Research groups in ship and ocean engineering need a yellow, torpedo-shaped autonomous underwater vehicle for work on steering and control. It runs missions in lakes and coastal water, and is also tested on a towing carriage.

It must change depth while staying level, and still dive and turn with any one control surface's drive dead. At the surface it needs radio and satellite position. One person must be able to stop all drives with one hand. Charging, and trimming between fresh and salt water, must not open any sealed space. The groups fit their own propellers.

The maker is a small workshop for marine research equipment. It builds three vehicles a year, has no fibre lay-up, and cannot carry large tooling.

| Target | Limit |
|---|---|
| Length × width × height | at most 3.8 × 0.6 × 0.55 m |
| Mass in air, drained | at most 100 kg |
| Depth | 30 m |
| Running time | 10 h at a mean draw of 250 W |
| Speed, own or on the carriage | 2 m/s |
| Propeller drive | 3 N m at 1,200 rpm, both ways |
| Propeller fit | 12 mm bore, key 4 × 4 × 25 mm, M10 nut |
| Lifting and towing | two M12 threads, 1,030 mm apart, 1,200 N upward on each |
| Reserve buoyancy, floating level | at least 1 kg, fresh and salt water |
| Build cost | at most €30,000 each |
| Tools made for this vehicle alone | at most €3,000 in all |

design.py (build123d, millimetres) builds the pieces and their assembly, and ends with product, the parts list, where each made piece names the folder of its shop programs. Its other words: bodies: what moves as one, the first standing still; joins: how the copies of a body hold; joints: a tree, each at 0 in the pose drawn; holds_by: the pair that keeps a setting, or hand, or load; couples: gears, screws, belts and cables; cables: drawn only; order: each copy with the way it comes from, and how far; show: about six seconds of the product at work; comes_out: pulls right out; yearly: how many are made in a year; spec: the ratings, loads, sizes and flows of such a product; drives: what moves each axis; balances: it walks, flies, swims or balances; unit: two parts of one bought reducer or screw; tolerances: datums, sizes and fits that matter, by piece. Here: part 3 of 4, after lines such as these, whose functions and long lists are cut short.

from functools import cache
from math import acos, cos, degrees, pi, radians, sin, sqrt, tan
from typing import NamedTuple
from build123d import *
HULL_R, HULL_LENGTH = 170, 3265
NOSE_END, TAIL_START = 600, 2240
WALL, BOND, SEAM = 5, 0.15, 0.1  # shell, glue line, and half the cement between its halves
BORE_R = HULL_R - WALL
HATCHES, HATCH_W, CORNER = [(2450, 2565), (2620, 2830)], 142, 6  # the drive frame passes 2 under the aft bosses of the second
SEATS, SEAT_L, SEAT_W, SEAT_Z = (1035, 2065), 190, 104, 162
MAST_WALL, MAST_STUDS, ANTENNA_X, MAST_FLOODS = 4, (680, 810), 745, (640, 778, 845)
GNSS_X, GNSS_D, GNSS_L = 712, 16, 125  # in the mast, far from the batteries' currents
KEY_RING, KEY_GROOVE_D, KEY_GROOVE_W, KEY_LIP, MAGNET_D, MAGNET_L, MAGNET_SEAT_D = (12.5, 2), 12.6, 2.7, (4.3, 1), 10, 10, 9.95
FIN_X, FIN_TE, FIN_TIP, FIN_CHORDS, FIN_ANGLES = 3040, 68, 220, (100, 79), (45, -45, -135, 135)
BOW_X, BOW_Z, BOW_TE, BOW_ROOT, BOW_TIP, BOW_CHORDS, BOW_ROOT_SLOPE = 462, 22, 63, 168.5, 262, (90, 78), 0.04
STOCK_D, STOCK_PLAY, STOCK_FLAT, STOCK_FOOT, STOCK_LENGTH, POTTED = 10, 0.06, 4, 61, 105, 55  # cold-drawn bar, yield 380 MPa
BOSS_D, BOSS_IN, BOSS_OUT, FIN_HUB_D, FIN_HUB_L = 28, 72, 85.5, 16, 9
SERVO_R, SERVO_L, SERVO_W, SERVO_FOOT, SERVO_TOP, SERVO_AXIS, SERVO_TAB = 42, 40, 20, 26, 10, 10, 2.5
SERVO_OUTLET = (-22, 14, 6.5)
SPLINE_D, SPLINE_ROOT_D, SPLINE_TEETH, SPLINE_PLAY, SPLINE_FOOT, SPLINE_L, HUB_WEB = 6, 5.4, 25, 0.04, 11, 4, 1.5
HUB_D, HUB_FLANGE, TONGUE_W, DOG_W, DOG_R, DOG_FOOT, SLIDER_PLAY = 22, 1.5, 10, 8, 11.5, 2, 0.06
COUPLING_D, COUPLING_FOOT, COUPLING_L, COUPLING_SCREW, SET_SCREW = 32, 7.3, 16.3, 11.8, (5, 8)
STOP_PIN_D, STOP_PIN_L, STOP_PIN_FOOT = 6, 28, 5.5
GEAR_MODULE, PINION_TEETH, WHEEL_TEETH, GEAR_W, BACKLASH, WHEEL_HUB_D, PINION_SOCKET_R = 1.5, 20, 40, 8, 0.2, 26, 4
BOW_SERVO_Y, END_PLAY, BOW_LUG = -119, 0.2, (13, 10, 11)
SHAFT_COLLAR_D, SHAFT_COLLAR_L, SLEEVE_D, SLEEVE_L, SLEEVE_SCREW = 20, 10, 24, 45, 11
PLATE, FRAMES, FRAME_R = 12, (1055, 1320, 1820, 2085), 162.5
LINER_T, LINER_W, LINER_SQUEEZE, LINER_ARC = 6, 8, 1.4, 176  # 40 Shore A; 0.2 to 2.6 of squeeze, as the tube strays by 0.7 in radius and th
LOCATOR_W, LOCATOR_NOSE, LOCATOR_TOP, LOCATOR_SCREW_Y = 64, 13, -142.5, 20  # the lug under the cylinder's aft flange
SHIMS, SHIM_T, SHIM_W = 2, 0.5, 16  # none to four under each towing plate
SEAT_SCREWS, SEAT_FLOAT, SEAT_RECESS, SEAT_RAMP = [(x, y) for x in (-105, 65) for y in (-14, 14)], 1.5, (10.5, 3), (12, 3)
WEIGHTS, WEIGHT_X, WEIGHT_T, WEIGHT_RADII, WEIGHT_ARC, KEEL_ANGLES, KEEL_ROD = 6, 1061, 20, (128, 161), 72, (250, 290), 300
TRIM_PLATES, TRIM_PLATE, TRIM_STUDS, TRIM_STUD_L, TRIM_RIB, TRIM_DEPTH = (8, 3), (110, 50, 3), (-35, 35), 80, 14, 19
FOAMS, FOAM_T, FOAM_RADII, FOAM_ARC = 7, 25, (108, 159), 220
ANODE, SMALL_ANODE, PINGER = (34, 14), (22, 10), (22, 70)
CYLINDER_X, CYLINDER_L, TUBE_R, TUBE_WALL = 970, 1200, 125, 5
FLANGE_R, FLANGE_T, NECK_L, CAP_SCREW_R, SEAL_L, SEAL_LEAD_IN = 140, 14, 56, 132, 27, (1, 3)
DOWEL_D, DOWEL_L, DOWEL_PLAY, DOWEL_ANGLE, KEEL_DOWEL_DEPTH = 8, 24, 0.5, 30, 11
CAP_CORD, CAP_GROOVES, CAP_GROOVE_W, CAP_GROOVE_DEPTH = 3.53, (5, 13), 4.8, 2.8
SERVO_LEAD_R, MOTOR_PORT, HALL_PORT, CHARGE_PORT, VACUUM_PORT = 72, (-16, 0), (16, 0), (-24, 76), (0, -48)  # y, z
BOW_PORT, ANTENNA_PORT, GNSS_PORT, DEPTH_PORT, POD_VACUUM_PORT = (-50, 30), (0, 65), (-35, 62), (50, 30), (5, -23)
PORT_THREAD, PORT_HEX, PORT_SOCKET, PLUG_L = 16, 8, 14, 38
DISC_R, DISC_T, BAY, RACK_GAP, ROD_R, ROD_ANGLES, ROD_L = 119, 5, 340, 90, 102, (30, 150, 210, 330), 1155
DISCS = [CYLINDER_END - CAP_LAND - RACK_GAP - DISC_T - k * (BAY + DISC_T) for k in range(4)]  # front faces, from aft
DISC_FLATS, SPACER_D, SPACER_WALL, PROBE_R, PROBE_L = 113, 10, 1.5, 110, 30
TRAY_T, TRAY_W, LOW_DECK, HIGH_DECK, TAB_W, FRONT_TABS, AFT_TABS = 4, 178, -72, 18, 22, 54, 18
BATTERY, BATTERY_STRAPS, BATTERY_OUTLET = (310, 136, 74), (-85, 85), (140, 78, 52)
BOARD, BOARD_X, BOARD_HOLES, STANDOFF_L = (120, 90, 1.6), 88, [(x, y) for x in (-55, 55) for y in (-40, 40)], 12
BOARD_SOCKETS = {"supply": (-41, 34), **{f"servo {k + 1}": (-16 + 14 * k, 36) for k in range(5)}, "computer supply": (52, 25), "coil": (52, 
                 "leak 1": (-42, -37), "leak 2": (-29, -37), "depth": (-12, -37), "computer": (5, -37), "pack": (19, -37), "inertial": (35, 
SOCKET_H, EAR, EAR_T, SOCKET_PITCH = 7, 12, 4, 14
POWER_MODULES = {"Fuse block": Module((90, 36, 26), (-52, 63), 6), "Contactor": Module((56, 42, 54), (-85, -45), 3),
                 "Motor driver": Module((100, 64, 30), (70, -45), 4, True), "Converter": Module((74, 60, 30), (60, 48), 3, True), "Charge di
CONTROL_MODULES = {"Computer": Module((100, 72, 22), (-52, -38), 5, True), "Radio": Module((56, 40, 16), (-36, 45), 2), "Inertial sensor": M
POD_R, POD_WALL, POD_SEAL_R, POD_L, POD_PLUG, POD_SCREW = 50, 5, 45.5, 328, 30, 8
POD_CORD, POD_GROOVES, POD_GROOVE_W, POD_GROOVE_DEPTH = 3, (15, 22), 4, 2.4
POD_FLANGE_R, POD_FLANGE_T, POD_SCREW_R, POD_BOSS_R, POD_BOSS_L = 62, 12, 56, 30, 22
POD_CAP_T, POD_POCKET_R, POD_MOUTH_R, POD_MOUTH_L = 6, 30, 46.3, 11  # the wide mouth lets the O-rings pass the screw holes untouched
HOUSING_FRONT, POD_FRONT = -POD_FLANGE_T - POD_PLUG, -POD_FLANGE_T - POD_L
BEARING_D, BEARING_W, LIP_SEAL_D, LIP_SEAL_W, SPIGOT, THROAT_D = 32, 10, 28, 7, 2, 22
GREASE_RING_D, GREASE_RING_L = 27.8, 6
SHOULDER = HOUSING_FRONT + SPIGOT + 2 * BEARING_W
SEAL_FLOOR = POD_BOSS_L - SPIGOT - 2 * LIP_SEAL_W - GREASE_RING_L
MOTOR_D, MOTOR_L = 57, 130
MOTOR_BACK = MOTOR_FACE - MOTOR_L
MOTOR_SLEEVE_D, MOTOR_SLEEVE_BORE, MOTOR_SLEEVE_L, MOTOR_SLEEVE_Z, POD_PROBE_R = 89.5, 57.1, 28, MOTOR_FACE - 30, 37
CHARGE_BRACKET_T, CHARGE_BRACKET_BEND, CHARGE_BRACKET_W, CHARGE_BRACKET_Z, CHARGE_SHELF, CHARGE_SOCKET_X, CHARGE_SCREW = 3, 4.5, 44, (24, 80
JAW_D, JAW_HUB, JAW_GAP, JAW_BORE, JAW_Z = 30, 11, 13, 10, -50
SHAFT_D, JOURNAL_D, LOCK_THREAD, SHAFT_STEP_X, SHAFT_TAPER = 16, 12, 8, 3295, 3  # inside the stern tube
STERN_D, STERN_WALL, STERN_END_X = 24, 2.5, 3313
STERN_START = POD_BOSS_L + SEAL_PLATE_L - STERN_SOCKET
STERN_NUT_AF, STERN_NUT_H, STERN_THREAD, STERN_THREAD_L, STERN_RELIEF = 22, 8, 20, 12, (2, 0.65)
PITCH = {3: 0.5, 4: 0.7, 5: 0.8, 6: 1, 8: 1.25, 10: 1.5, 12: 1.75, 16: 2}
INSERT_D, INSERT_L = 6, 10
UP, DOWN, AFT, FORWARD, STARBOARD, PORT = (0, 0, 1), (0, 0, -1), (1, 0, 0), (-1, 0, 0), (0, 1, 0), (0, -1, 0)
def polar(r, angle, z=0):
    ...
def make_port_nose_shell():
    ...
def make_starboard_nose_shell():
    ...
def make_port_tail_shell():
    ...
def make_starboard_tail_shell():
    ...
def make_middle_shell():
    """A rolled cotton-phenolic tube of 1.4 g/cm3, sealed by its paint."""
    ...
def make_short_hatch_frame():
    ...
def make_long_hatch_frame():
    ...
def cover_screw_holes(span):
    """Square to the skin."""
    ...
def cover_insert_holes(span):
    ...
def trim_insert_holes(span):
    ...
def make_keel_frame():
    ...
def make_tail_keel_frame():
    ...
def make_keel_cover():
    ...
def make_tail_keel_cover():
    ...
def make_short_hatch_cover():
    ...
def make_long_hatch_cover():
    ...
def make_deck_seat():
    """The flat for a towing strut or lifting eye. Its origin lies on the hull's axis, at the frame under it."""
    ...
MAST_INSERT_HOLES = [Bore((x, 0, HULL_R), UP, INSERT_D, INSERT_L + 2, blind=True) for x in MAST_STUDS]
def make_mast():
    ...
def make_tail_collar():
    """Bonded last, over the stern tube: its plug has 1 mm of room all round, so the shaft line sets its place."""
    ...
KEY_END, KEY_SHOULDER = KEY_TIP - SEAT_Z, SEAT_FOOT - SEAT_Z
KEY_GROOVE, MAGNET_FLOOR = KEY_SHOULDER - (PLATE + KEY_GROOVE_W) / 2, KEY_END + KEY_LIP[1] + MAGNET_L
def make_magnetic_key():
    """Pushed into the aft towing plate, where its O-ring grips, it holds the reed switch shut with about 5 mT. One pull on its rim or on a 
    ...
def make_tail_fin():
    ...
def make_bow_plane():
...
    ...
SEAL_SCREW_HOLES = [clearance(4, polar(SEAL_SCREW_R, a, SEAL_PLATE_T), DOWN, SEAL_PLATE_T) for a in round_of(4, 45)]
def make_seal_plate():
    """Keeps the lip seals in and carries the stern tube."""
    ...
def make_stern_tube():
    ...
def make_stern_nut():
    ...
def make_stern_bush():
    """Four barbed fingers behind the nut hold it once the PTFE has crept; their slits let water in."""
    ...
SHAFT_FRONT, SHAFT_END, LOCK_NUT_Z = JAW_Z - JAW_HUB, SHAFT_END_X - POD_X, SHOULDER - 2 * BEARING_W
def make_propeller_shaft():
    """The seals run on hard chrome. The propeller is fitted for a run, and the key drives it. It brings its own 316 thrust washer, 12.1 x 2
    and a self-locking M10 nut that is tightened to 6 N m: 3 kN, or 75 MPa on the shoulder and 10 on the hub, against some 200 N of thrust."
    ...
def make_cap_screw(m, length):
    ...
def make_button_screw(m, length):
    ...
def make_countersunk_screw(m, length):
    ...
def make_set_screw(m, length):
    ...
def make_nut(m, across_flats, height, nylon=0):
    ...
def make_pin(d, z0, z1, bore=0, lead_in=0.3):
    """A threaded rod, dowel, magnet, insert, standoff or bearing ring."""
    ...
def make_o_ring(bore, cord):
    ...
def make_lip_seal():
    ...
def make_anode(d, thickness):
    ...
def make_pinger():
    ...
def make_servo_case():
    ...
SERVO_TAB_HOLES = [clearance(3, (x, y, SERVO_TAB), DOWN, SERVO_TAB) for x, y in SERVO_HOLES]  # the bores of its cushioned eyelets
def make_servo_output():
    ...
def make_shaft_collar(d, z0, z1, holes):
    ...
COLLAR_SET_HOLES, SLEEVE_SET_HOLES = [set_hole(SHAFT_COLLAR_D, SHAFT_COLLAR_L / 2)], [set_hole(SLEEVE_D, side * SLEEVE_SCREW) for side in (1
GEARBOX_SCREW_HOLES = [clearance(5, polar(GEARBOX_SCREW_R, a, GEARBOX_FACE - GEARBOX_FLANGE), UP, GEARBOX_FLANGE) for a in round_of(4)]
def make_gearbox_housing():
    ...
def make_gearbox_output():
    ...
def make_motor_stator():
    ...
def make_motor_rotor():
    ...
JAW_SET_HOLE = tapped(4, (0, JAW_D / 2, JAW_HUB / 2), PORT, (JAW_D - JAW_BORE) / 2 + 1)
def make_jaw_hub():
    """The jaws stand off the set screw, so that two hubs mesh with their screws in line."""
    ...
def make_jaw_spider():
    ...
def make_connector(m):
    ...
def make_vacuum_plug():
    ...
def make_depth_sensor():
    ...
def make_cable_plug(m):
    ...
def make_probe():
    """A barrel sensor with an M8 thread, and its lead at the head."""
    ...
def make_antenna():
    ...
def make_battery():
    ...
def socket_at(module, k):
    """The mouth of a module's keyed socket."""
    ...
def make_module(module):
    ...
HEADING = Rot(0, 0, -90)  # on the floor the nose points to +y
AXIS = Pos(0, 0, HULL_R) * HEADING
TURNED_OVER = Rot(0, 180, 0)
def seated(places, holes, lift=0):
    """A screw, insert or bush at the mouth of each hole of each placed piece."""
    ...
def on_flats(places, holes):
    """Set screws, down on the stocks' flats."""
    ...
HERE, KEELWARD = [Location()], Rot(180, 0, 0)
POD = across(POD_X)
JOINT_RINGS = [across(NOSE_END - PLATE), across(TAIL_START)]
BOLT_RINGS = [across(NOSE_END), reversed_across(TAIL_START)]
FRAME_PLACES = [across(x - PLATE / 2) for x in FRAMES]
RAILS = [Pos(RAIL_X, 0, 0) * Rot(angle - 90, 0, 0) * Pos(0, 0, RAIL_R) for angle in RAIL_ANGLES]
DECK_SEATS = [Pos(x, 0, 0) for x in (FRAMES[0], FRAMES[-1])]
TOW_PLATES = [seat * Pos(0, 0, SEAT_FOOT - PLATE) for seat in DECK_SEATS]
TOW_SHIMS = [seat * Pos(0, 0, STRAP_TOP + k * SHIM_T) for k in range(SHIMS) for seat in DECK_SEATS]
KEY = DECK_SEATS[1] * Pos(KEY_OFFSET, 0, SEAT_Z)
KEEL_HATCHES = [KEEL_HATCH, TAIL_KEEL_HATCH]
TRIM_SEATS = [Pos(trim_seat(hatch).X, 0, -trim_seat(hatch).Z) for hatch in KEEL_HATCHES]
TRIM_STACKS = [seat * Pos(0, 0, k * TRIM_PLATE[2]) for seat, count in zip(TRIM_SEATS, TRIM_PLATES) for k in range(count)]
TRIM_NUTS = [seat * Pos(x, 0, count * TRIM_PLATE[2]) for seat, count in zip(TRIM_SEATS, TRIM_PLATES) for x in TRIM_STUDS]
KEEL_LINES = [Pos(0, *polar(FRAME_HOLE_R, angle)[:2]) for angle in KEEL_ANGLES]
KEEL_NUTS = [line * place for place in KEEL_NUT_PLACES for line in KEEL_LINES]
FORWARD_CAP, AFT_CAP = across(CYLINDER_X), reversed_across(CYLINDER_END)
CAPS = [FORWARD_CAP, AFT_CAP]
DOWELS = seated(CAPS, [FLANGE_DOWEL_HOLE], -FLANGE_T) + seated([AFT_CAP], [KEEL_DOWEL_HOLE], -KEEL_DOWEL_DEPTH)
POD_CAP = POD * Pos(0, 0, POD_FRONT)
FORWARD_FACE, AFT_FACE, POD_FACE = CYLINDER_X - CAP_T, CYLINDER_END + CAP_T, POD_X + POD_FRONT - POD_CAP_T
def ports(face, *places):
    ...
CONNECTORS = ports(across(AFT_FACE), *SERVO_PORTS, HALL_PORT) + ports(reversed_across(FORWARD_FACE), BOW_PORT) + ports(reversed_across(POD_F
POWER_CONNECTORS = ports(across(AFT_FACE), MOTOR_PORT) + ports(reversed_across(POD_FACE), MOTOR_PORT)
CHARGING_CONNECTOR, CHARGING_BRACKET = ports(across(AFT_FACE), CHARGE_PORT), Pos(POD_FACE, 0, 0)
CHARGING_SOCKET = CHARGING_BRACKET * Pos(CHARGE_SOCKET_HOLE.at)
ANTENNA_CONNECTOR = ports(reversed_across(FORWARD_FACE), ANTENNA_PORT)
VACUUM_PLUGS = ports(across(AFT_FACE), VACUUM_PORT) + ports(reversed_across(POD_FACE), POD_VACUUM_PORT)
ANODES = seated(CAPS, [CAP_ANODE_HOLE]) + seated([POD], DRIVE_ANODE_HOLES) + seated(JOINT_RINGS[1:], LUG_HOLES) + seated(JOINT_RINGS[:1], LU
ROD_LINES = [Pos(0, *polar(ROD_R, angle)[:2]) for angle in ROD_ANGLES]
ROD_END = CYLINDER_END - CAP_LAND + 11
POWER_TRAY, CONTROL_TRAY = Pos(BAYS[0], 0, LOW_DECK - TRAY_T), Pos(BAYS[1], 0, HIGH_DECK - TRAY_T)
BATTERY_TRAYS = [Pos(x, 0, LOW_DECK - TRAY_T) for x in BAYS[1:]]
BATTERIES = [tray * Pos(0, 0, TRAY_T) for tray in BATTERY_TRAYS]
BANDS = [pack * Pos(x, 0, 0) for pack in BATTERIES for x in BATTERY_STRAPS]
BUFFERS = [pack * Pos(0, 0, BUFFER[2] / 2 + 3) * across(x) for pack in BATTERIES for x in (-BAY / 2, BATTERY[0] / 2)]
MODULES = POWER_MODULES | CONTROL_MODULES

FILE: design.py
MODULE_AT = {name: (POWER_TRAY if name in POWER_MODULES else CONTROL_TRAY) * Pos(*module.at, TRAY_T) for name, module in MODULES.items()}
CONTROLLER = CONTROL_TRAY * Pos(BOARD_X, 0, STANDOFF_L)
REED = Pos(0, 0, PROBE_R) * across(DISCS[0] + DISC_T)
LEAK_PROBES = [Pos(0, 0, -PROBE_R) * place for place in (across(DISCS[0] + DISC_T), reversed_across(DISCS[-1]))]
PROBE_NUTS = [probe * Pos(0, 0, -DISC_T) * TURNED_OVER for probe in (REED, *LEAK_PROBES)]
MOTOR_SLEEVE = POD * Pos(0, 0, MOTOR_SLEEVE_Z)
POD_PROBE = MOTOR_SLEEVE * POD_PROBE_HOLE.mouth * Rot(0, 0, 90)

BOW_SERVO = Plane((BOW_X, BOW_SERVO_Y, BOW_SERVO_Z), FORWARD, PORT).location
BOW_AXIS = Plane((BOW_X, 0, BOW_Z), FORWARD, PORT).location
BOW_WHEEL, BOW_COLLAR = BOW_AXIS * Pos(0, 0, BOW_HUB_END - WHEEL_L), BOW_AXIS * Pos(0, 0, -BOW_HUB_END)
SERVOS = [axis * Pos(0, 0, SERVO_R) for axis in FIN_AXES] + [BOW_SERVO]
PINION_TURN = Rot(0, 0, 180 / PINION_TEETH)
COUPLINGS = [servo * Pos(0, 0, SPLINE_FOOT) for servo in SERVOS[:4]]
STOP_PINS = [hub * across(STOP_PIN_FOOT) for hub in (*[c * Pos(0, 0, COUPLING_SCREW) for c in COUPLINGS], BOW_WHEEL * Pos(0, 0, WHEEL_SCREW))]
CARRIER = across(FIN_X, 45)
SMALL_ANODES = seated([CARRIER], CARRIER_ANODE_HOLES) + seated([BOW_SERVO], [BRACKET_ANODE_HOLE])
BUSHES = [axis * Pos(0, 0, BOSS_IN) for axis in FIN_AXES] + [axis * Pos(0, 0, BOSS_OUT) * TURNED_OVER for axis in FIN_AXES] + [p * TURNED_OVER for p in seated(HERE, BOW_BUSH_HOLES)]
JAW_HUBS = [POD * Pos(0, 0, JAW_Z) * TURNED_OVER, POD * Pos(0, 0, JAW_Z - 2 * JAW_HUB - JAW_GAP)]
BEARINGS = [POD * Pos(0, 0, SHOULDER - k * BEARING_W) for k in (1, 2)]
POD_TUBE, SEAL_PLATE = POD * Pos(0, 0, POD_FRONT), POD * Pos(0, 0, POD_BOSS_L)

INSERTS = seated(HERE, DRIVE_INSERT_HOLES + CARRIER_INSERT_HOLES + BOW_INSERT_HOLES + MAST_INSERT_HOLES)
INSERTS += seated([KEELWARD], [hole for holes in (cover_insert_holes, trim_insert_holes) for hatch in KEEL_HATCHES for hole in holes(hatch)])
INSERTS += seated(HERE, [hole for hatch in HATCHES for hole in cover_insert_holes(hatch)])
SCREWS = {
    "Cap screw": seated(CAPS, CAP_SCREW_HOLES),
    "Ring screw": seated(BOLT_RINGS, RING_SCREW_HOLES),
    "Clamp screw": seated(FRAME_PLACES, CLAMP_HOLES),
    "Lug screw": seated(FRAME_PLACES[-1:], LOCATOR_SCREW_HOLES),
    "Rail screw": seated(RAILS, RAIL_HOLES),
    "Towing plate screw": seated(TOW_PLATES, TOW_SCREW_HOLES),
    "Seat screw": [seat * Pos(x, y, SEAT_Z - SEAT_RECESS[1]) for seat in DECK_SEATS for x, y in SEAT_SCREWS],
    "Cover screw": seated([KEELWARD], [hole for hatch in KEEL_HATCHES for hole in cover_screw_holes(hatch)]) + seated(HERE, [hole for hatch in HATCHES for hole in cover_screw_holes(hatch)]),
    "Mast screw": [Pos(x, 0, BORE_R - 0.06) * TURNED_OVER for x in MAST_STUDS],
    "Anode screw": [anode * Pos(0, 0, ANODE[1]) for anode in ANODES],
    "Small anode screw": [anode * Pos(0, 0, SMALL_ANODE[1]) for anode in SMALL_ANODES],
    "Frame screw": seated([POD], DRIVE_SCREW_HOLES),
    "Pod screw": seated([POD], POD_FLANGE_HOLES),
    "Carrier screw": seated([CARRIER], CARRIER_MOUNT_HOLES),
    "Bracket screw": seated([BOW_SERVO], BRACKET_FOOT_HOLES) + seated([CHARGING_BRACKET], CHARGE_SCREW_HOLES),
    "Bell screw": seated([POD], BELL_SCREW_HOLES),
    "Gearbox screw": seated([POD], GEARBOX_SCREW_HOLES),
    "Seal plate screw": seated([SEAL_PLATE], SEAL_SCREW_HOLES),
    "Pod tube screw": seated([POD_TUBE], POD_TUBE_HOLES),
    "Servo screw": seated(SERVOS, SERVO_TAB_HOLES),
    "Spline screw": [servo * Pos(0, 0, SPLINE_FOOT + HUB_FLOOR) for servo in SERVOS],
    "Set screw": on_flats(COUPLINGS, [COUPLING_SET_HOLE]) + on_flats([BOW_WHEEL], [WHEEL_SET_HOLE]) + on_flats([BOW_COLLAR], COLLAR_SET_HOLES) + on_flats([BOW_AXIS], SLEEVE_SET_HOLES),
    "Coupling screw": seated(JAW_HUBS, [JAW_SET_HOLE], -5),
    "Strap screw": seated(BANDS, BAND_HOLES),
    "Module screw": [MODULE_AT[name] * Pos(x, 0, EAR_T) for name, module in MODULES.items() for x in ears(module)],
    "Board screw": [CONTROLLER * Pos(x, y, BOARD[2]) for x, y in BOARD_HOLES],
}


def placed(piece, places):
    return [AXIS * place * piece for place in places]


if __name__ == "__main__":
    m5_cap, m5_long_cap, m3_button = make_cap_screw(5, 16), make_cap_screw(5, 20), make_button_screw(3, 6)
    assembly = Compound(children=[
        AXIS * Pos(0, -SEAM, 0) * make_port_nose_shell(),  # Port nose shell-1
        AXIS * Pos(0, SEAM, 0) * make_starboard_nose_shell(),  # Starboard nose shell-1
        AXIS * make_middle_shell(),  # Middle shell-1
        AXIS * Pos(0, -SEAM, 0) * make_port_tail_shell(),  # Port tail shell-1
        AXIS * Pos(0, SEAM, 0) * make_starboard_tail_shell(),  # Starboard tail shell-1
        AXIS * make_short_hatch_frame(),  # Short hatch frame-1
        AXIS * make_long_hatch_frame(),  # Long hatch frame-1
        AXIS * make_short_hatch_cover(),  # Short hatch cover-1
        AXIS * make_long_hatch_cover(),  # Long hatch cover-1
        AXIS * KEELWARD * make_keel_frame(),  # Keel frame-1
        AXIS * KEELWARD * make_keel_cover(),  # Keel cover-1
        AXIS * KEELWARD * make_tail_keel_frame(),  # Tail keel frame-1
        AXIS * KEELWARD * make_tail_keel_cover(),  # Tail keel cover-1
        *placed(make_trim_plate(), TRIM_STACKS),  # Trim plate
        *placed(make_pin(5, -TRIM_STUD_L, 0), [seat * Pos(x, 0, TRIM_STUD_L - INSERT_L) for seat in TRIM_SEATS for x in TRIM_STUDS]),  # Trim stud
        *placed(make_nut(5, 8, 4.7, 1.5), TRIM_NUTS),  # Trim nut
        *placed(make_deck_seat(), DECK_SEATS),  # Deck seat
        AXIS * make_mast(),  # Mast-1
        AXIS * Pos(ANTENNA_X, 0, HULL_R + 1) * make_antenna(),  # Antenna-1
        AXIS * Pos(GNSS_X, 0, HULL_R + 1) * make_pin(GNSS_D, 0, GNSS_L),  # GNSS receiver-1
        *placed(make_pinger(), seated(JOINT_RINGS[:1], LUG_HOLES[:1])),  # Acoustic locator
        AXIS * make_tail_collar(),  # Tail collar-1
        AXIS * KEY * make_magnetic_key(),  # Magnetic key-1
        AXIS * KEY * Pos(0, 0, KEY_GROOVE + KEY_GROOVE_W / 2) * make_o_ring(*KEY_RING),  # Key O-ring-1
        AXIS * KEY * Pos(0, 0, KEY_END + KEY_LIP[1]) * make_pin(MAGNET_D, 0, MAGNET_L),  # Key magnet-1
        *placed(make_tail_fin(), FIN_AXES),  # Tail fin
        *placed(make_fin_stock(), [axis * Pos(0, 0, STOCK_FOOT) for axis in FIN_AXES]),  # Fin stock
        *placed(make_fin_coupling(), COUPLINGS),  # Fin coupling
        *placed(make_coupling_slider(), [coupling * Pos(0, 0, HUB_FLANGE) for coupling in COUPLINGS]),  # Coupling slider
        *placed(make_servo_hub(), COUPLINGS),  # Servo hub
        *placed(make_pin(STOP_PIN_D, 0, STOP_PIN_L), STOP_PINS),  # Stop pin
        *placed(make_bush(), BUSHES),  # Bush
        *placed(make_servo_case(), SERVOS),  # Servo case
        *placed(make_servo_output(), [*SERVOS[:4], BOW_SERVO * PINION_TURN]),  # Servo output
        AXIS * CARRIER * make_servo_carrier(),  # Servo carrier-1
        AXIS * make_tail_frame(),  # Tail frame-1
        AXIS * make_bow_frame(),  # Bow frame-1
        AXIS * BOW_SERVO * make_bow_bracket(),  # Bow bracket-1
        AXIS * BOW_SERVO * Pos(0, 0, SPLINE_FOOT) * PINION_TURN * make_bow_pinion(),  # Bow pinion-1
        AXIS * BOW_WHEEL * make_bow_gear(),  # Bow gear-1
        AXIS * BOW_COLLAR * make_shaft_collar(SHAFT_COLLAR_D, 0, SHAFT_COLLAR_L, COLLAR_SET_HOLES),  # Shaft collar-1
        AXIS * BOW_AXIS * make_shaft_collar(SLEEVE_D, -SLEEVE_L / 2, SLEEVE_L / 2, SLEEVE_SET_HOLES),  # Bow sleeve-1
        *placed(make_bow_stock(), [BOW_AXIS * Rot(angle, 0, 0) for angle in (0, 180)]),  # Bow stock
        *placed(make_bow_plane(), [Pos(BOW_X, 0, BOW_Z) * Rot(angle, 0, 0) for angle in (90, -90)]),  # Bow plane
        *placed(make_joint_ring(), JOINT_RINGS),  # Joint ring
        AXIS * BOLT_RINGS[0] * make_forward_bolt_ring(),  # Forward bolt ring-1
        AXIS * BOLT_RINGS[1] * make_bolt_ring(),  # Bolt ring-1
        *placed(make_saddle(), FRAME_PLACES),  # Saddle
        *placed(make_strap(), FRAME_PLACES),  # Strap
        *placed(make_liner(), [frame * Pos(0, 0, (PLATE - LINER_W) / 2) * Rot(0, 0, turn) for turn in (180, 0) for frame in FRAME_PLACES]),  # Liner
        AXIS * Pos(LOCATOR_X, 0, LOCATOR_TOP - PLATE) * make_locating_lug(),  # Locating lug-1
        *placed(make_rail(), RAILS),  # Rail
        *placed(make_towing_shim(), TOW_SHIMS),  # Towing shim
        *placed(make_towing_plate(), TOW_PLATES),  # Towing plate
        *placed(make_trim_weight(), [across(WEIGHT_X + k * WEIGHT_T) for k in range(WEIGHTS)]),  # Trim weight
        *placed(make_pin(8, -KEEL_ROD, 0), [line * reversed_across((FRAMES[0] + FRAMES[1] - KEEL_ROD) / 2) for line in KEEL_LINES]),  # Keel rod
        *placed(make_nut(8, 13, 6.8, 2.4), KEEL_NUTS),  # Keel nut
        *placed(make_buoyancy_foam(), [across(TAIL_START + PLATE + k * FOAM_T) for k in range(FOAMS)]),  # Buoyancy foam
        *placed(make_anode(*ANODE), ANODES),  # Anode
        *placed(make_anode(*SMALL_ANODE), SMALL_ANODES),  # Small anode
        AXIS * across(CYLINDER_X + NECK_L) * make_pressure_tube(),  # Pressure tube-1
        *placed(make_tube_flange(), CAPS),  # Tube flange
        *placed(make_pin(DOWEL_D, 0, DOWEL_L, lead_in=0.8), DOWELS),  # Dowel
        AXIS * FORWARD_CAP * make_forward_cap(),  # Forward cap-1
        AXIS * AFT_CAP * make_aft_cap(),  # Aft cap-1
        *placed(make_o_ring(234, CAP_CORD), [cap * Pos(0, 0, z + CAP_GROOVE_W / 2) for cap in CAPS for z in CAP_GROOVES]),  # Cap O-ring
        *placed(make_connector(10), CONNECTORS),  # Connector
        *placed(make_cable_plug(10), CONNECTORS),  # Cable plug
        *placed(make_connector(16), POWER_CONNECTORS),  # Power connector
        *placed(make_cable_plug(16), POWER_CONNECTORS),  # Power plug
        *placed(make_connector(12), CHARGING_CONNECTOR),  # Charging connector
        *placed(make_cable_plug(12), CHARGING_CONNECTOR),  # Charging plug
        AXIS * CHARGING_BRACKET * make_charging_bracket(),  # Charging bracket-1
        AXIS * CHARGING_SOCKET * make_connector(12),  # Charging socket-1
        AXIS * CHARGING_SOCKET * Pos(0, 0, -CHARGE_BRACKET_T) * TURNED_OVER * make_nut(12, 18, 6),  # Socket nut-1
        AXIS * CHARGING_SOCKET * make_cable_plug(12),  # Blanking plug-1
        *placed(make_connector(10), ANTENNA_CONNECTOR),  # Antenna connector
        *placed(make_cable_plug(10), ANTENNA_CONNECTOR),  # Antenna plug
        *placed(make_vacuum_plug(), VACUUM_PLUGS),  # Vacuum plug
        *placed(make_depth_sensor(), ports(reversed_across(FORWARD_FACE), DEPTH_PORT)),  # Depth sensor
        *placed(make_pin(6, -ROD_L, 0), [line * reversed_across(ROD_END - ROD_L) for line in ROD_LINES]),  # Tie rod
        *placed(make_nut(6, 10, 5.2, 1.8), [line * reversed_across(DISCS[-1]) for line in ROD_LINES]),  # Rack nut
        *placed(make_short_spacer(), [line * across(DISCS[0] + DISC_T) for line in ROD_LINES]),  # Short spacer
        *placed(make_long_spacer(), [line * across(x + DISC_T) for x in DISCS[1:] for line in ROD_LINES]),  # Long spacer
        *placed(make_rack_disc(), [across(x) for x in DISCS]),  # Rack disc
        AXIS * POWER_TRAY * make_power_tray(),  # Power tray-1
        AXIS * CONTROL_TRAY * make_control_tray(),  # Control tray-1
        *placed(make_battery_tray(), BATTERY_TRAYS),  # Battery tray
        *placed(make_battery(), BATTERIES),  # Battery
        *placed(make_battery_buffer(), BUFFERS),  # Battery buffer
        *placed(make_battery_strap(), BANDS),  # Battery strap
        AXIS * MODULE_AT["Fuse block"] * make_module(MODULES["Fuse block"]),  # Fuse block-1
        AXIS * MODULE_AT["Contactor"] * make_module(MODULES["Contactor"]),  # Contactor-1
        AXIS * MODULE_AT["Motor driver"] * make_module(MODULES["Motor driver"]),  # Motor driver-1
        AXIS * MODULE_AT["Converter"] * make_module(MODULES["Converter"]),  # Converter-1
        AXIS * MODULE_AT["Charge diode"] * make_module(MODULES["Charge diode"]),  # Charge diode-1
        AXIS * MODULE_AT["Computer"] * make_module(MODULES["Computer"]),  # Computer-1
        AXIS * MODULE_AT["Radio"] * make_module(MODULES["Radio"]),  # Radio-1
        AXIS * MODULE_AT["Inertial sensor"] * make_module(MODULES["Inertial sensor"]),  # Inertial sensor-1
        AXIS * CONTROLLER * make_controller_board(),  # Controller board-1
        *placed(make_pin(4.2, 0, STANDOFF_L, 3), [CONTROL_TRAY * Pos(BOARD_X + x, y, 0) for x, y in BOARD_HOLES]),  # Standoff
        AXIS * REED * make_probe(),  # Reed switch-1
        *placed(make_probe(), [*LEAK_PROBES, POD_PROBE]),  # Leak probe
        *placed(make_nut(8, 13, 4), PROBE_NUTS),  # Probe nut
        AXIS * POD * make_drive_frame(),  # Drive frame-1
        AXIS * POD * make_bearing_housing(),  # Bearing housing-1
        AXIS * POD_TUBE * make_pod_tube(),  # Pod tube-1
        AXIS * POD_CAP * make_pod_cap(),  # Pod cap-1
        *placed(make_o_ring(86, POD_CORD), [place * Pos(0, 0, z + POD_GROOVE_W / 2) for place, zs in ((POD, HOUSING_GROOVES), (POD_CAP, POD_GROOVES)) for z in zs]),  # Pod O-ring

        AXIS * POD * make_motor_bell(),  # Motor bell-1
        AXIS * POD * make_motor_stator(),  # Motor stator-1
        AXIS * POD * make_motor_rotor(),  # Motor rotor-1
        AXIS * MOTOR_SLEEVE * make_motor_sleeve(),  # Motor sleeve-1
        AXIS * POD * make_gearbox_housing(),  # Gearbox housing-1
        AXIS * POD * make_gearbox_output(),  # Gearbox output-1
        *placed(make_jaw_hub(), JAW_HUBS),  # Coupling hub
        AXIS * JAW_HUBS[1] * make_jaw_spider(),  # Coupling spider-1
        *placed(make_pin(BEARING_D, 0, BEARING_W, 18.5), BEARINGS),  # Thrust bearing outer ring
        *placed(make_pin(18.4, 0, BEARING_W, JOURNAL_D), BEARINGS),  # Thrust bearing inner ring
        AXIS * POD * Pos(0, 0, LOCK_NUT_Z - 6) * make_nut(JOURNAL_D, 18, 6),  # Lock nut-1
        *placed(make_lip_seal(), [POD * Pos(0, 0, SEAL_FLOOR + k * (LIP_SEAL_W + GREASE_RING_L)) for k in (0, 1)]),  # Lip seal
        AXIS * POD * Pos(0, 0, SEAL_FLOOR + LIP_SEAL_W) * make_grease_ring(),  # Grease ring-1
        AXIS * SEAL_PLATE * make_seal_plate(),  # Seal plate-1
        AXIS * POD * Pos(0, 0, STERN_START) * make_stern_tube(),  # Stern tube-1
        AXIS * across(STERN_END_X, 30) * make_stern_nut(),  # Stern nut-1
        AXIS * across(STERN_END_X + STERN_NUT_H) * make_stern_bush(),  # Stern bush-1
        AXIS * POD * make_propeller_shaft(),  # Propeller shaft-1
        *placed(make_pin(INSERT_D, -INSERT_L, 0, 5), INSERTS),  # Insert
        *placed(make_cap_screw(6, 30), SCREWS["Cap screw"]),  # Cap screw
        *placed(make_cap_screw(6, 20), SCREWS["Ring screw"]),  # Ring screw
        *placed(make_cap_screw(6, 25), SCREWS["Clamp screw"]),  # Clamp screw
        *placed(make_cap_screw(6, 25), SCREWS["Lug screw"]),  # Lug screw
        *placed(make_countersunk_screw(6, 20), SCREWS["Rail screw"]),  # Rail screw
        *placed(make_countersunk_screw(6, 25), SCREWS["Towing plate screw"]),  # Towing plate screw
        *placed(make_button_screw(5, 12), SCREWS["Seat screw"]),  # Seat screw
        *placed(make_countersunk_screw(5, 12), SCREWS["Cover screw"]),  # Cover screw
        *placed(m5_cap, SCREWS["Mast screw"]),  # Mast screw
        *placed(m5_long_cap, SCREWS["Anode screw"]),  # Anode screw
        *placed(m5_cap, SCREWS["Small anode screw"]),  # Small anode screw
        *placed(m5_cap, SCREWS["Frame screw"]),  # Frame screw
        *placed(m5_long_cap, SCREWS["Pod screw"]),  # Pod screw
        *placed(m5_long_cap, SCREWS["Carrier screw"]),  # Carrier screw
        *placed(make_cap_screw(5, 12), SCREWS["Bracket screw"]),  # Bracket screw
        *placed(make_cap_screw(5, 50), SCREWS["Bell screw"]),  # Bell screw
        *placed(m5_cap, SCREWS["Gearbox screw"]),  # Gearbox screw
        *placed(make_cap_screw(4, 16), SCREWS["Seal plate screw"]),  # Seal plate screw
        *placed(make_countersunk_screw(4, 12), SCREWS["Pod tube screw"]),  # Pod tube screw
        *placed(make_cap_screw(3, 8), SCREWS["Servo screw"]),  # Servo screw
        *placed(m3_button, SCREWS["Spline screw"]),  # Spline screw
        *placed(make_set_screw(*SET_SCREW), SCREWS["Set screw"]),  # Set screw
        *placed(make_set_screw(4, 6), SCREWS["Coupling screw"]),  # Coupling screw
        *placed(make_button_screw(4, 6), SCREWS["Strap screw"]),  # Strap screw
        *placed(make_button_screw(4, 8), SCREWS["Module screw"]),  # Module screw
        *placed(m3_button, SCREWS["Board screw"]),  # Board screw
    ])


# ---------------------------------------------------------------- cables

# Power leads of fine-stranded copper with thin-wall insulation for 125 C, by their outside diameters
DRIVE_LEAD = 11  # 2 x 6 mm2, for 45 A
PHASE_LEAD, PHASE_CORE, PHASE_PITCH = 11, 4.5, 7  # 3 x 4 mm2, for 32 A; in the pod its cores run singly
SUPPLY_LEAD, CHARGE_LEAD = 8, 10  # 2 x 2.5 mm2, for 25 A; the second with Ethernet


def point(place, at=(0, 0, 0)):
    return tuple((place * Pos(*at)).position)


def heading(way):
    return [round(v, 6) for v in point(HEADING, tuple(way))]


def laid(d, finish, way):
    return {"d": d, "finish": f"{finish} rubber", "through": [["hull", list(at), list(run)] for at, run in way]}


def cable(d, finish, *corners):
    """Straight runs between the corners, with bends of three and a half diameters."""
    corners = [Vector(point(AXIS, corner)) for corner in corners]
    runs = [(b - a).normalized() for a, b in zip(corners, corners[1:])]
    way = [(corners[0], runs[0])]
    for corner, before, after in zip(corners[1:], runs, runs[1:]):
        tangent = 3.5 * d * tan(radians(before.get_angle(after)) / 2)
        way += [(corner - before * tangent, before), (corner + after * tangent, after)] * (tangent > 1)
    return laid(d, finish, [*way, (corners[-1], runs[-1])])


def socket(name, k):
    return point(MODULE_AT[name], socket_at(MODULES[name], k))


def header(name):
    return point(CONTROLLER, (*BOARD_SOCKETS[name], BOARD[2] + SOCKET_H))


def rise(at, z):
    """From a socket straight up."""
    return [at, (*at[:2], z)]


def hop(start, end, z, *between):
    return [*rise(start, z), *[(x, y, z) for x, y in between], *rise(end, z)[::-1]]


def to_aft_cap(start, z, lane, port):
    inside = AFT_FACE - PORT_THREAD
    return [*rise(start, z), (start[0] + 45, lane, z), (DISCS[0] + 32, lane, z), (inside - 32, *port), (inside, *port)]


def to_forward_cap(start, z, lane, port):
    """The bight lets the cap be drawn far enough to part the lead's inner plug."""
    inside, down = FORWARD_FACE + PORT_THREAD, DISCS[3] - 12
    return [*rise(start, z), (DISCS[2] + 20, lane, z), (down, lane, z), (down, lane, -20), (inside + 15, port[0], -20), (inside + 15, *port), (inside, *port)]


def battery_lead(k):
    """The forward pack's lead passes over the other's outlet."""
    start, fuse, top = point(BATTERIES[k], BATTERY_OUTLET), socket("Fuse block", k), 16 * k
    way = [(start[0] + 60, 88, -4), (DISCS[1] + 10, 88, -4), (fuse[0] - 55, 84, top)] if k else [(fuse[0] - 60, fuse[1], top)]
    return [start, (start[0] + 18, *start[1:]), *way, *rise(fuse, top)[::-1]]


def phase_lead():
    start, inside = socket("Motor driver", 2), AFT_FACE - PORT_THREAD
    return [*rise(start, 13), (DISCS[0] - 12, MOTOR_PORT[0], -3), (inside - 20, *MOTOR_PORT), (inside, *MOTOR_PORT)]


def probe_lead(k):
    """Up the outer face of its disc, and in through the upper window."""
    out, lane, top = ((1, -62, 56), (-1, -58, 64))[k]
    x, _, z = point(LEAK_PROBES[k], (0, 0, 5))
    end = header(f"leak {k + 1}")
    return [(x, 0, z), (x + 14 * out, 0, z), (x + 14 * out, lane, -20), (x + 14 * out, lane, top), (end[0] + 40 * out, lane, top), *rise(end, top)[::-1]]


def servo_lead(axis):
    """Its bights, over the tail's keel hatch, let the plug be drawn off and laid aside."""
    x, y, z = SERVO_OUTLET
    bights = [(-770, 0, SERVO_LEAD_R), (-735, 0, 102), (-690, 0, 42), (-645, 0, 102), (-610, 0, SERVO_LEAD_R)]
    corners = [(AFT_PLUGS - FIN_X, 0, SERVO_LEAD_R), *bights, (-95, 0, SERVO_LEAD_R), (-60, y + 20, SERVO_R + z), (x, y + 20, SERVO_R + z), (x, y, SERVO_R + z)]
    return [point(axis, corner) for corner in corners]


def pod_lead(port):
    y = port[0]
    return [(AFT_PLUGS, y, 0), (AFT_PLUGS + 40, y, 0), (AFT_PLUGS + 90, y, -55), (POD_PLUGS - 90, y, -55), (POD_PLUGS - 40, y, 0), (POD_PLUGS, y, 0)]


def motor_lead(d, port, lane=0):
    """One loose turn round the motor, which unwinds as the pod's cap is drawn. The phases lie side by side, in lanes -1, 0 and 1."""
    first, inside, r = 180 * (port[0] < 0), POD_FRONT - POD_CAP_T + PORT_THREAD, MOTOR_D / 2
    back = MOTOR_BACK + lane * PHASE_PITCH
    rows = [(abs(port[0]), -18 * lane, inside), (r - 2, 40 - 10 * lane, back - 18), *[(r + 8, 90 * k + 10, back + 24 * k - 20) for k in (1, 2, 3)], (r + 1, 370, back + 80)]
    points = [Vector(point(AXIS * POD, polar(radius, first + turn, z))) for radius, turn, z in rows]
    turn = Edge.make_spline(points, [Vector(heading(AFT)), Vector(heading((0.5, *polar(1, first + 110)[:2])))], scale=False)
    return laid(d, "black", [(turn @ (k / 12), turn % (k / 12)) for k in range(13)])


def pod_probe_lead():
    """Along the pod's floor, under the motor's leads, to the Hall sensors' connector."""
    head, floor, inside = point(POD_PROBE, (0, 0, 5)), 3 - POD_R + POD_WALL, POD_FACE + PORT_THREAD
    return [head, (head[0] - 6, 0, head[2]), (head[0] - 20, 0, floor), (inside + 34, 0, floor), (inside + 22, 8, -16), (inside + 10, *HALL_PORT), (inside, *HALL_PORT)]


AFT_PLUGS, FORWARD_PLUGS, POD_PLUGS = AFT_FACE + PORT_HEX + PLUG_L, FORWARD_FACE - PORT_HEX - PLUG_L, POD_FACE - PORT_HEX - PLUG_L
BOW_OUTLET, REED_HEAD = point(BOW_SERVO, SERVO_OUTLET), point(REED, (0, 0, 5))
SOCKET_FOOT = point(CHARGING_SOCKET, (0, 0, -PORT_THREAD))

# Rails, all in two-core or many-core leads that carry their own return:
#   25.2 V (21 to 29.4), 40 A: each battery, behind its own protection, in 6 mm2 to a 40 A fuse in the fuse block; from there on a 30 A fuse in 6 mm2 through the contactor
#     to the motor driver (25 A peak), and on a 15 A fuse in 2.5 mm2 to the converter
#   Charging, 15 A fuse, 2.5 mm2: socket under the short hatch, aft cap, charge diode, fuse block. The diode keeps the wet pins dead; the same lead takes Ethernet to the computer
#   12 V, 20 A, 2.5 mm2: converter, which limits the current, to controller board, and from it, each on its own fuse, five servos of 3 A peak, the contactor's coil and the computer, which feeds radio and GNSS receiver; the reed switch enables the converter
#   5 V, 0.2 A: made on the controller board for its microcontroller, depth sensor, inertial sensor, leak probes and current sensor
# Batteries: the fuse block's sensing lead gives their voltage and current to the controller board.
# Motor: phases (25 A peak, 4 mm2 all the way) and Hall sensors from the motor driver, through aft cap and pod cap. Throttle from the controller board, and the shaft's speed back to it.
# Pod: its leak probe and the motor's thermistor share the Hall sensors' eight-core lead, and go on from the aft cap to the controller board.
# Servos, with their encoders: power and pulse from the controller board, four through the aft cap and one through the forward cap.
# Stop: pulling the magnetic key drops the 12 V rail, and with it the servos and the contactor.
# Alarms: on a leak in the cylinder, excess depth or batteries under 23 V it climbs under power and sends its position. Water or heat in the pod, or the watchdog, drops the contactor:
# it then rises on its reserve buoyancy, which is more than the pod can take in. The acoustic locator runs on its own cell.
CABLES = [
    *[cable(DRIVE_LEAD, "red", *battery_lead(k)) for k in (0, 1)],
    cable(SUPPLY_LEAD, "red", *hop(socket("Fuse block", 3), socket("Charge diode", 0), -10)),
    cable(SUPPLY_LEAD, "red", *to_aft_cap(socket("Charge diode", 1), 50, 20, CHARGE_PORT)),
    cable(4, "blue", *to_aft_cap(socket("Computer", 4), 77, -50, CHARGE_PORT)),
    cable(CHARGE_LEAD, "black", (AFT_PLUGS, *CHARGE_PORT), (AFT_PLUGS + 60, *CHARGE_PORT), (AFT_PLUGS + 180, 0, 27), (SOCKET_FOOT[0], 0, 27), SOCKET_FOOT),
    cable(3, "grey", *hop(socket("Fuse block", 4), header("pack"), 84)),
    cable(DRIVE_LEAD, "red", *hop(socket("Fuse block", 2), socket("Contactor", 1), 30)),
    cable(SUPPLY_LEAD, "red", *hop(socket("Fuse block", 5), socket("Converter", 0), 0)),
    cable(DRIVE_LEAD, "red", *hop(socket("Contactor", 2), socket("Motor driver", 0), 30)),
    cable(SUPPLY_LEAD, "orange", *hop(socket("Converter", 1), header("supply"), 76, (DISCS[1], 52))),
    cable(4, "orange", *hop(header("computer supply"), socket("Computer", 3), 84)),
    cable(3, "grey", REED_HEAD, (REED_HEAD[0] + 14, 0, PROBE_R), (REED_HEAD[0] + 14, 0, 40), (REED_HEAD[0] - 60, 0, 40), *rise(socket("Converter", 2), 40)[::-1]),
    cable(3, "grey", *hop(header("coil"), socket("Contactor", 0), 46)),
    cable(3, "grey", *hop(header("throttle"), socket("Motor driver", 1), 62, (socket("Motor driver", 1)[0] - 60, -12))),
    cable(3, "grey", *hop(header("computer"), socket("Computer", 2), 92)),
    cable(3, "grey", *hop(header("inertial"), socket("Inertial sensor", 0), 100)),
    cable(3, "grey", *hop(socket("Computer", 1), socket("Radio", 1), 66)),
    cable(3, "grey", *to_forward_cap(socket("Computer", 0), 78, -20, GNSS_PORT)),
    cable(3, "black", *to_forward_cap(socket("Radio", 0), 65, 0, ANTENNA_PORT)),
    cable(3, "grey", *to_forward_cap(header("depth"), 71, 40, DEPTH_PORT)),
    cable(4, "black", *to_forward_cap(header("servo 1"), 58, -46, BOW_PORT)),
    *[cable(4, "black", *to_aft_cap(header(f"servo {k + 2}"), 70 - 5 * k, 0.7 * port[0], port)) for k, port in enumerate(SERVO_PORTS)],
    *[cable(3, "blue", *probe_lead(k)) for k in (0, 1)],
    cable(3, "blue", *to_aft_cap(header("pod"), 78, 28, HALL_PORT)),
    cable(3, "blue", *pod_probe_lead()),
    cable(PHASE_LEAD, "black", *phase_lead()),
    cable(4, "grey", *to_aft_cap(socket("Motor driver", 3), -14, 16, HALL_PORT)),
    cable(PHASE_LEAD, "black", *pod_lead(MOTOR_PORT)),
    cable(6, "black", *pod_lead(HALL_PORT)),
    *[motor_lead(PHASE_CORE, MOTOR_PORT, lane) for lane in (-1, 0, 1)],
    motor_lead(4, HALL_PORT),
    *[cable(4.5, "black", *servo_lead(axis)) for axis in FIN_AXES],
    cable(4.5, "black", (FORWARD_PLUGS, *BOW_PORT), (860, *BOW_PORT), (780, -80, -90), (700, -80, 0), (560, -80, -70), (*BOW_OUTLET[:2], -70), BOW_OUTLET),
    cable(4, "black", (FORWARD_PLUGS, *ANTENNA_PORT), (860, *ANTENNA_PORT), (820, 0, -20), (ANTENNA_X, 0, -20), (ANTENNA_X, 0, HULL_R + 1)),
    cable(4, "black", (FORWARD_PLUGS, *GNSS_PORT), (860, *GNSS_PORT), (820, GNSS_PORT[0], -35), (GNSS_X, 0, -35), (GNSS_X, 0, HULL_R + 1)),
]


# ---------------------------------------------------------------- order of assembly


def copies(name, *numbers):
    return [f"{name}-{n}" for n in numbers]


def span(name, first, last):
    return copies(name, *range(first, last + 1))


def put(names, way=None, travel=60):
    names = [names] if isinstance(names, str) else names
    return {"put": names, "from": heading(way), "travel": travel} if way else {"put": names}


def put_round(name, *moves):
    """The moves lead from its place outward."""
    return {"put": [name], "path": [heading(move) for move in moves]}


def group(name, *steps):
    return {"group": name, "steps": list(steps)}


def outward(place):
    return tuple(round(v, 6) for v in Plane(place).z_dir)


def drive(name, first=1, last=None, travel=60, places=None):
    """Screws go in along their own axes, those of one direction in one step."""
    places, ways = places or SCREWS[name], {}
    for n in range(first, (last or len(places)) + 1):
        ways.setdefault(outward(places[n - 1]), []).append(f"{name}-{n}")
    return [put(names, way, travel) for way, names in ways.items()]


def battery_deck(k):
    return group(f"battery deck {k}", put(f"Battery tray-{k}"), put(f"Battery-{k}", UP, 90), put(span("Battery strap", 2 * k - 1, 2 * k), UP, 90), *drive("Strap screw", 4 * k - 3, 4 * k, 90),
                 put(f"Battery buffer-{2 * k - 1}", FORWARD), put(f"Battery buffer-{2 * k}", AFT))


def rack_bay(k, *names):
    return [put(span("Long spacer", 4 * k - 3, 4 * k), FORWARD, ROD_L), *[put(name, FORWARD, ROD_L) for name in names]]


def servo_steps(k):
    way = outward(SERVOS[k - 1])
    return [put([f"Servo case-{k}", f"Servo output-{k}"], way, 80), *drive("Servo screw", 4 * k - 3, 4 * k)]


def fin_drive(k):
    way = outward(FIN_AXES[k - 1])
    return [*servo_steps(k), put(f"Servo hub-{k}", way), *drive("Spline screw", k, k), put(f"Coupling slider-{k}", way), put(f"@fin coupling {k}", way)]


def fin(k):
    way = outward(FIN_AXES[k - 1])
    return [put(f"Bush-{k + 4}", way), put(f"@fin {k}", way, 120), put(f"Set screw-{k}", FORWARD, 180)]


def inner_bush(k):
    return put_round(f"Bush-{k}", Vector(outward(FIN_AXES[k - 1])) * -15, (-200, 0, 0))


def ring_screw(k):
    """The nose's go in through the keel hatch; the tail's from the side, between the cylinder's flange and the ring."""
    x, y, z = SCREWS["Ring screw"][k - 1].position
    moves = [(120, 0, 0), (0, -y, -z), (0, 0, -200)] if x < TAIL_START / 2 else [(-30, 0, 0), (0, y, z)]
    return put_round(f"Ring screw-{k}", *moves)


def ballast(k, cover):
    """A keel cover with its studs and trim plates."""
    first = sum(TRIM_PLATES[:k - 1]) + 1
    return group(f"ballast {k}", put(cover), *drive("Insert", 21 + 2 * k, 22 + 2 * k, places=INSERTS), put(span("Trim stud", 2 * k - 1, 2 * k), UP),
                 *[put(f"Trim plate-{first + n}", UP, TRIM_STUD_L) for n in range(TRIM_PLATES[k - 1])], put(span("Trim nut", 2 * k - 1, 2 * k), UP, TRIM_STUD_L))


CYLINDER = [
    group("power deck", put("Power tray-1"), put([f"{name}-1" for name in POWER_MODULES], UP, 80), *drive("Module screw", 1, 10, 80)),
    group("control deck", put("Control tray-1"), put(span("Standoff", 1, 4), DOWN), put("Controller board-1", UP), *drive("Board screw"),
          put([f"{name}-1" for name in CONTROL_MODULES], UP), *drive("Module screw", 11, 16)),
    battery_deck(1),
    battery_deck(2),
    group("aft disc", put("Rack disc-1"), put(["Reed switch-1", "Leak probe-1"], AFT), put(span("Probe nut", 1, 2), FORWARD)),
    group("forward disc", put("Rack disc-4"), put("Leak probe-2", FORWARD), put("Probe nut-3", AFT)),
    group("rack", put("Aft cap-1"), put([*span("Connector", 1, 5), "Power connector-1", "Charging connector-1", "Vacuum plug-1", "Anode-2"], AFT), *drive("Anode screw", 2, 2),
          put(copies("Cap O-ring", 3, 4), FORWARD), put(span("Tie rod", 1, 4), FORWARD), put(span("Short spacer", 1, 4), FORWARD, ROD_L), put("@aft disc", FORWARD, ROD_L),
          *rack_bay(1, "@power deck", "Rack disc-2"), *rack_bay(2, "@battery deck 1", "@control deck", "Rack disc-3"), *rack_bay(3, "@battery deck 2", "@forward disc"), put(span("Rack nut", 1, 4), FORWARD)),
    group("forward cap", put("Forward cap-1"), put([*copies("Connector", 6, 8), "Antenna connector-1", "Depth sensor-1", "Anode-1"], FORWARD), *drive("Anode screw", 1, 1), put(copies("Cap O-ring", 1, 2), AFT)),
    group("cylinder", put("Pressure tube-1"), put("Tube flange-1", FORWARD), put("Tube flange-2", AFT), *drive("Dowel", places=DOWELS),
          put("@rack", AFT, CYLINDER_L), put("@forward cap", FORWARD), *drive("Cap screw")),
]
CRADLE = [
    *[group(f"saddle {k}", put(f"Saddle-{k}"), put(f"Liner-{k}", UP, 140)) for k in range(1, 4)],
    group("saddle 4", put("Saddle-4"), put("Liner-4", UP, 140), put("Locating lug-1", AFT), *drive("Lug screw")),
    *[group(f"strap {k}", put(f"Strap-{k}"), put(f"Liner-{k + 4}", DOWN, 140)) for k in range(1, 5)],
    put("@saddle 1"), put(span("Keel rod", 1, 2), FORWARD, KEEL_ROD), put(span("Keel nut", 1, 2), FORWARD),
    *[put(f"Trim weight-{k + 1}", AFT, KEEL_ROD) for k in range(WEIGHTS)], put(span("Keel nut", 3, 4), AFT, KEEL_ROD), put("@saddle 2", AFT), put(span("Keel nut", 5, 6), AFT),
    *[put(f"Rail-{k}", outward(RAILS[k - 1])) for k in (3, 4)], put("@saddle 3", AFT, 500), put("@saddle 4", AFT, 250),
    *drive("Rail screw", 11, 14), *drive("Rail screw", 16, 19), put("@cylinder", UP, 350),
    *[put(f"@strap {k}", UP, 200) for k in range(1, 5)], *drive("Clamp screw", travel=160), put("Bolt ring-1", AFT), *drive("Rail screw", 15, 15), *drive("Rail screw", 20, 20),
    *[put(f"Rail-{k}", outward(RAILS[k - 1])) for k in (1, 2)], *drive("Rail screw", 1, 10),
    *[put(span("Towing shim", 2 * k + 1, 2 * k + 2), UP) for k in range(SHIMS)], put(span("Towing plate", 1, 2), UP), *drive("Towing plate screw"),
]
DRIVE = [
    group("gear motor", put(["Motor stator-1", "Motor rotor-1", "Gearbox housing-1", "Gearbox output-1"]), put("Coupling hub-2", AFT), *drive("Coupling screw", 2, 2), put("Coupling spider-1", AFT)),
    group("motor sleeve", put("Motor sleeve-1"), put("Leak probe-3", FORWARD)),
    group("charging socket", put("Charging bracket-1"), put("Charging socket-1", UP), put("Socket nut-1", DOWN)),
    group("pod cap", put("Pod cap-1"), put(["Connector-7", "Power connector-2", "Vacuum plug-2"], FORWARD), put(span("Pod O-ring", 3, 4), AFT)),
    group("stern nut", put("Stern nut-1"), put("Stern bush-1", AFT)),
    group("drive", put("Bearing housing-1"), put(span("Pod O-ring", 1, 2), FORWARD),
          *[put([f"Thrust bearing outer ring-{k}", f"Thrust bearing inner ring-{k}"], FORWARD) for k in (1, 2)], put("Propeller shaft-1", AFT, 100), put("Lock nut-1", FORWARD),
          put("Lip seal-1", AFT, 520), put("Grease ring-1", AFT, 520), put("Lip seal-2", AFT, 520), put("Motor bell-1", FORWARD), *drive("Bell screw"), put("Coupling hub-1", FORWARD), *drive("Coupling screw", 1, 1),
          put("@gear motor", FORWARD), *drive("Gearbox screw", travel=200), put("@motor sleeve", FORWARD, MOTOR_L + 20), put("Pod tube-1", FORWARD, POD_L), put("@pod cap", FORWARD), *drive("Pod tube screw"),
          put("Seal plate-1", AFT, 520), *drive("Seal plate screw", travel=520), put("Stern tube-1", AFT, 520), put("Drive frame-1", AFT, 520), *drive("Pod screw", travel=400),
          put(span("Anode", 3, 4), FORWARD, 400), *drive("Anode screw", 3, 4, 400)),
]
TAIL = [
    *[group(f"fin coupling {k}", put(f"Fin coupling-{k}"), put(f"Stop pin-{k}", AFT)) for k in range(1, 5)],
    *[group(f"fin {k}", put(f"Fin stock-{k}"), put(f"Tail fin-{k}", outward(FIN_AXES[k - 1]), 120)) for k in range(1, 5)],
    group("tail keel frame", put("Tail keel frame-1"), *drive("Insert", 19, 22, places=INSERTS)),
    group("short hatch frame", put("Short hatch frame-1"), *drive("Insert", 27, 30, places=INSERTS)),
    group("long hatch frame", put("Long hatch frame-1"), *drive("Insert", 31, 34, places=INSERTS)),
    group("servo core", put("Servo carrier-1"), put(span("Small anode", 1, 2), FORWARD), *drive("Small anode screw", 1, 2), *[step for k in range(1, 5) for step in fin_drive(k)]),
    group("float", put("Joint ring-2"), *[put(f"Buoyancy foam-{k + 1}", AFT) for k in range(FOAMS)], put(span("Anode", 5, 6), AFT), *drive("Anode screw", 5, 6)),
    group("tail", put("Tail frame-1"), *drive("Insert", 1, 10, 200, INSERTS), *[inner_bush(k) for k in range(1, 5)],
          put("@servo core", FORWARD, 200), *drive("Carrier screw", travel=200), put("Port tail shell-1", PORT, 200), put("@tail keel frame", STARBOARD, 200),
          put("@short hatch frame", STARBOARD, 200), put("@long hatch frame", STARBOARD, 200), put("@float", STARBOARD, 200), put("Starboard tail shell-1", STARBOARD, 200),
          *[step for k in range(1, 5) for step in fin(k)], put("@drive", FORWARD, 1200), *drive("Frame screw", travel=700), put("Tail collar-1", AFT, 160), put("@stern nut", AFT, 120),
          put("@charging socket", FORWARD, 320), *drive("Bracket screw", 3, 4, 320), put(["Cable plug-7", "Power plug-2"], FORWARD, 320)),
]
FOREBODY = [
    group("bow servo", put("Bow bracket-1"), *servo_steps(5), put("Bow pinion-1", PORT), *drive("Spline screw", 5, 5), put("Small anode-3", STARBOARD), *drive("Small anode screw", 3, 3)),
    group("bow gear", put("Bow gear-1"), put("Stop pin-5", FORWARD)),
    *[group(f"bow plane {k}", put(f"Bow stock-{k}"), put(f"Bow plane-{k}", way, 120)) for k, way in ((1, PORT), (2, STARBOARD))],
    group("nose ring", put("Joint ring-1"), put(["Anode-7", "Acoustic locator-1"], AFT), *drive("Anode screw", 7, 7)),
    group("nose", put("Bow frame-1"), *drive("Insert", 11, 12, places=INSERTS), *[put_round(f"Bush-{k}", (0, side * 20, 0), (60, 0, 0)) for k, side in ((9, 1), (10, -1))],
          put("Port nose shell-1", PORT, 250), put("Starboard nose shell-1", STARBOARD, 250),
          put_round("@bow gear", (60, 0, 0), (0, 100, 0), (200, 0, 0)), put("@bow plane 1", PORT, 240), put_round("@bow servo", (0, 30, 0), (40, 0, 0), (0, 50, 0), (260, 0, 0)), *drive("Bracket screw", 1, 2, 260),
          put_round("Bow sleeve-1", (0, 40, 0), (200, 0, 0)), put_round("Shaft collar-1", (0, -60, 0), (200, 0, 0)), put("@bow plane 2", STARBOARD, 240), *drive("Set screw", 5, 8, 160), put("@nose ring", AFT)),
    group("mast", put("Mast-1"), *drive("Insert", 13, 14, places=INSERTS), put(["Antenna-1", "GNSS receiver-1"], DOWN, 130)),
    group("keel frame", put("Keel frame-1"), *drive("Insert", 15, 18, places=INSERTS)),
    group("forebody", put("Middle shell-1"), put_round("Deck seat-1", (0, 0, -30), (-600, 0, 0)), put_round("Deck seat-2", (0, 0, -30), (350, 0, 0)),
          put_round("@keel frame", (0, 0, 30), (-320, 0, 0)), put("Forward bolt ring-1", FORWARD), put("@mast", UP), *drive("Mast screw", travel=360), put("@nose", FORWARD), *[ring_screw(k) for k in range(1, 7)]),
]
ORDER = [
    *CYLINDER, *DRIVE, *TAIL, *FOREBODY, ballast(1, "Keel cover-1"), ballast(2, "Tail keel cover-1"), *CRADLE,
    put("@tail", AFT), *[ring_screw(k) for k in range(7, 13)], put("@forebody", FORWARD, 1400), *drive("Seat screw"),
    *[put_round(plug, (120, 0, 0), (0, 0, -280)) for plug in ("Charging plug-1", *copies("Cable plug", 1, 2, 5), "Power plug-1", *copies("Cable plug", 3, 4))],
    *[put_round(plug, (-120, 0, 0), (0, 0, -260)) for plug in ("Antenna plug-1", *copies("Cable plug", 8, 6))],
    put("@ballast 1", DOWN, 100), put("@ballast 2", DOWN, 100), *drive("Cover screw", 1, 8), put("Blanking plug-1", UP, 100),
    put(["Short hatch cover-1", "Long hatch cover-1"], UP, 100), *drive("Cover screw", 9, 16),
    group("key", put("Magnetic key-1"), put("Key magnet-1", DOWN), put("Key O-ring-1", DOWN)), put("@key", UP),
]


# ---------------------------------------------------------------- the product

YELLOW, ANODISED, STAINLESS, ALUMINIUM = "#f9bb00 paint", "#5b5e60 anodised aluminium", "stainless steel 316", "aluminium 6061-T6"
SERVO = "underwater brushless servo, oil-filled and pressure-compensated, rated to 100 m, 12 V 3 A, 3 N m rated, 6 N m stall, 25-tooth spline, with magnetic encoder"
GEAR_MOTOR = "brushless motor 24 V 400 W 4800 rpm 0.8 N m with Hall sensor encoder, winding thermistor and planetary gearbox 4:1"
JAW_COUPLING, THRUST_BEARING = "jaw coupling D30 L35, bores 10, 12 N m", "angular contact ball bearing 7201 12x32x10"
FINS = ["upper port fin", "upper starboard fin", "lower starboard fin", "lower port fin"]


def made(name, material, finish, **more):
    return {name: {"folder": name.lower().replace(" ", "_"), "material": material, "finish": finish, **more}}


def bought(name, what, finish="stainless steel", material=STAINLESS, **more):
    return {name: {"bought": what, "finish": finish, "material": material, **more}}


def locked(name, what):
    return bought(name, f"{what} thread lock")


def thread(male, d, z0, z1, pitch=None):
    return {"male": male, "d": d, "pitch": pitch or PITCH[d], "from": [0, 0, z0], "to": [0, 0, z1]}


def tap_thread(hole):
    return {"male": False, "d": hole.d, "pitch": PITCH[hole.d], "from": list(hole.at), "to": list(Vector(hole.at) + Vector(hole.along) * (hole.depth - 1))}


def sleeve_thread(male, m):
    return thread(male, m + 4, PORT_HEX + 2, PORT_HEX + PORT_SOCKET, 1)


def steer(*angles):
    return dict(zip(FINS, angles))


PIECES = {
    **made("Port nose shell", "ABS", YELLOW), **made("Starboard nose shell", "ABS", YELLOW), **made("Port tail shell", "ABS", YELLOW), **made("Starboard tail shell", "ABS", YELLOW),
    **made("Middle shell", "phenolic laminate", YELLOW),
    **made("Tail keel frame", "PA12", YELLOW), **made("Tail keel cover", "PA12", YELLOW),
    **made("Short hatch cover", "PA12", YELLOW), **made("Long hatch cover", "PA12", YELLOW),
    **made("Short hatch frame", "PA12", YELLOW), **made("Long hatch frame", "PA12", YELLOW), **made("Deck seat", "PA12", YELLOW), **made("Mast", "PA12", YELLOW),
    **made("Tail collar", "PA12", YELLOW), **made("Tail fin", "PA12", YELLOW), **made("Bow plane", "PA12", YELLOW), **made("Keel frame", "PA12", YELLOW), **made("Keel cover", "PA12", YELLOW),
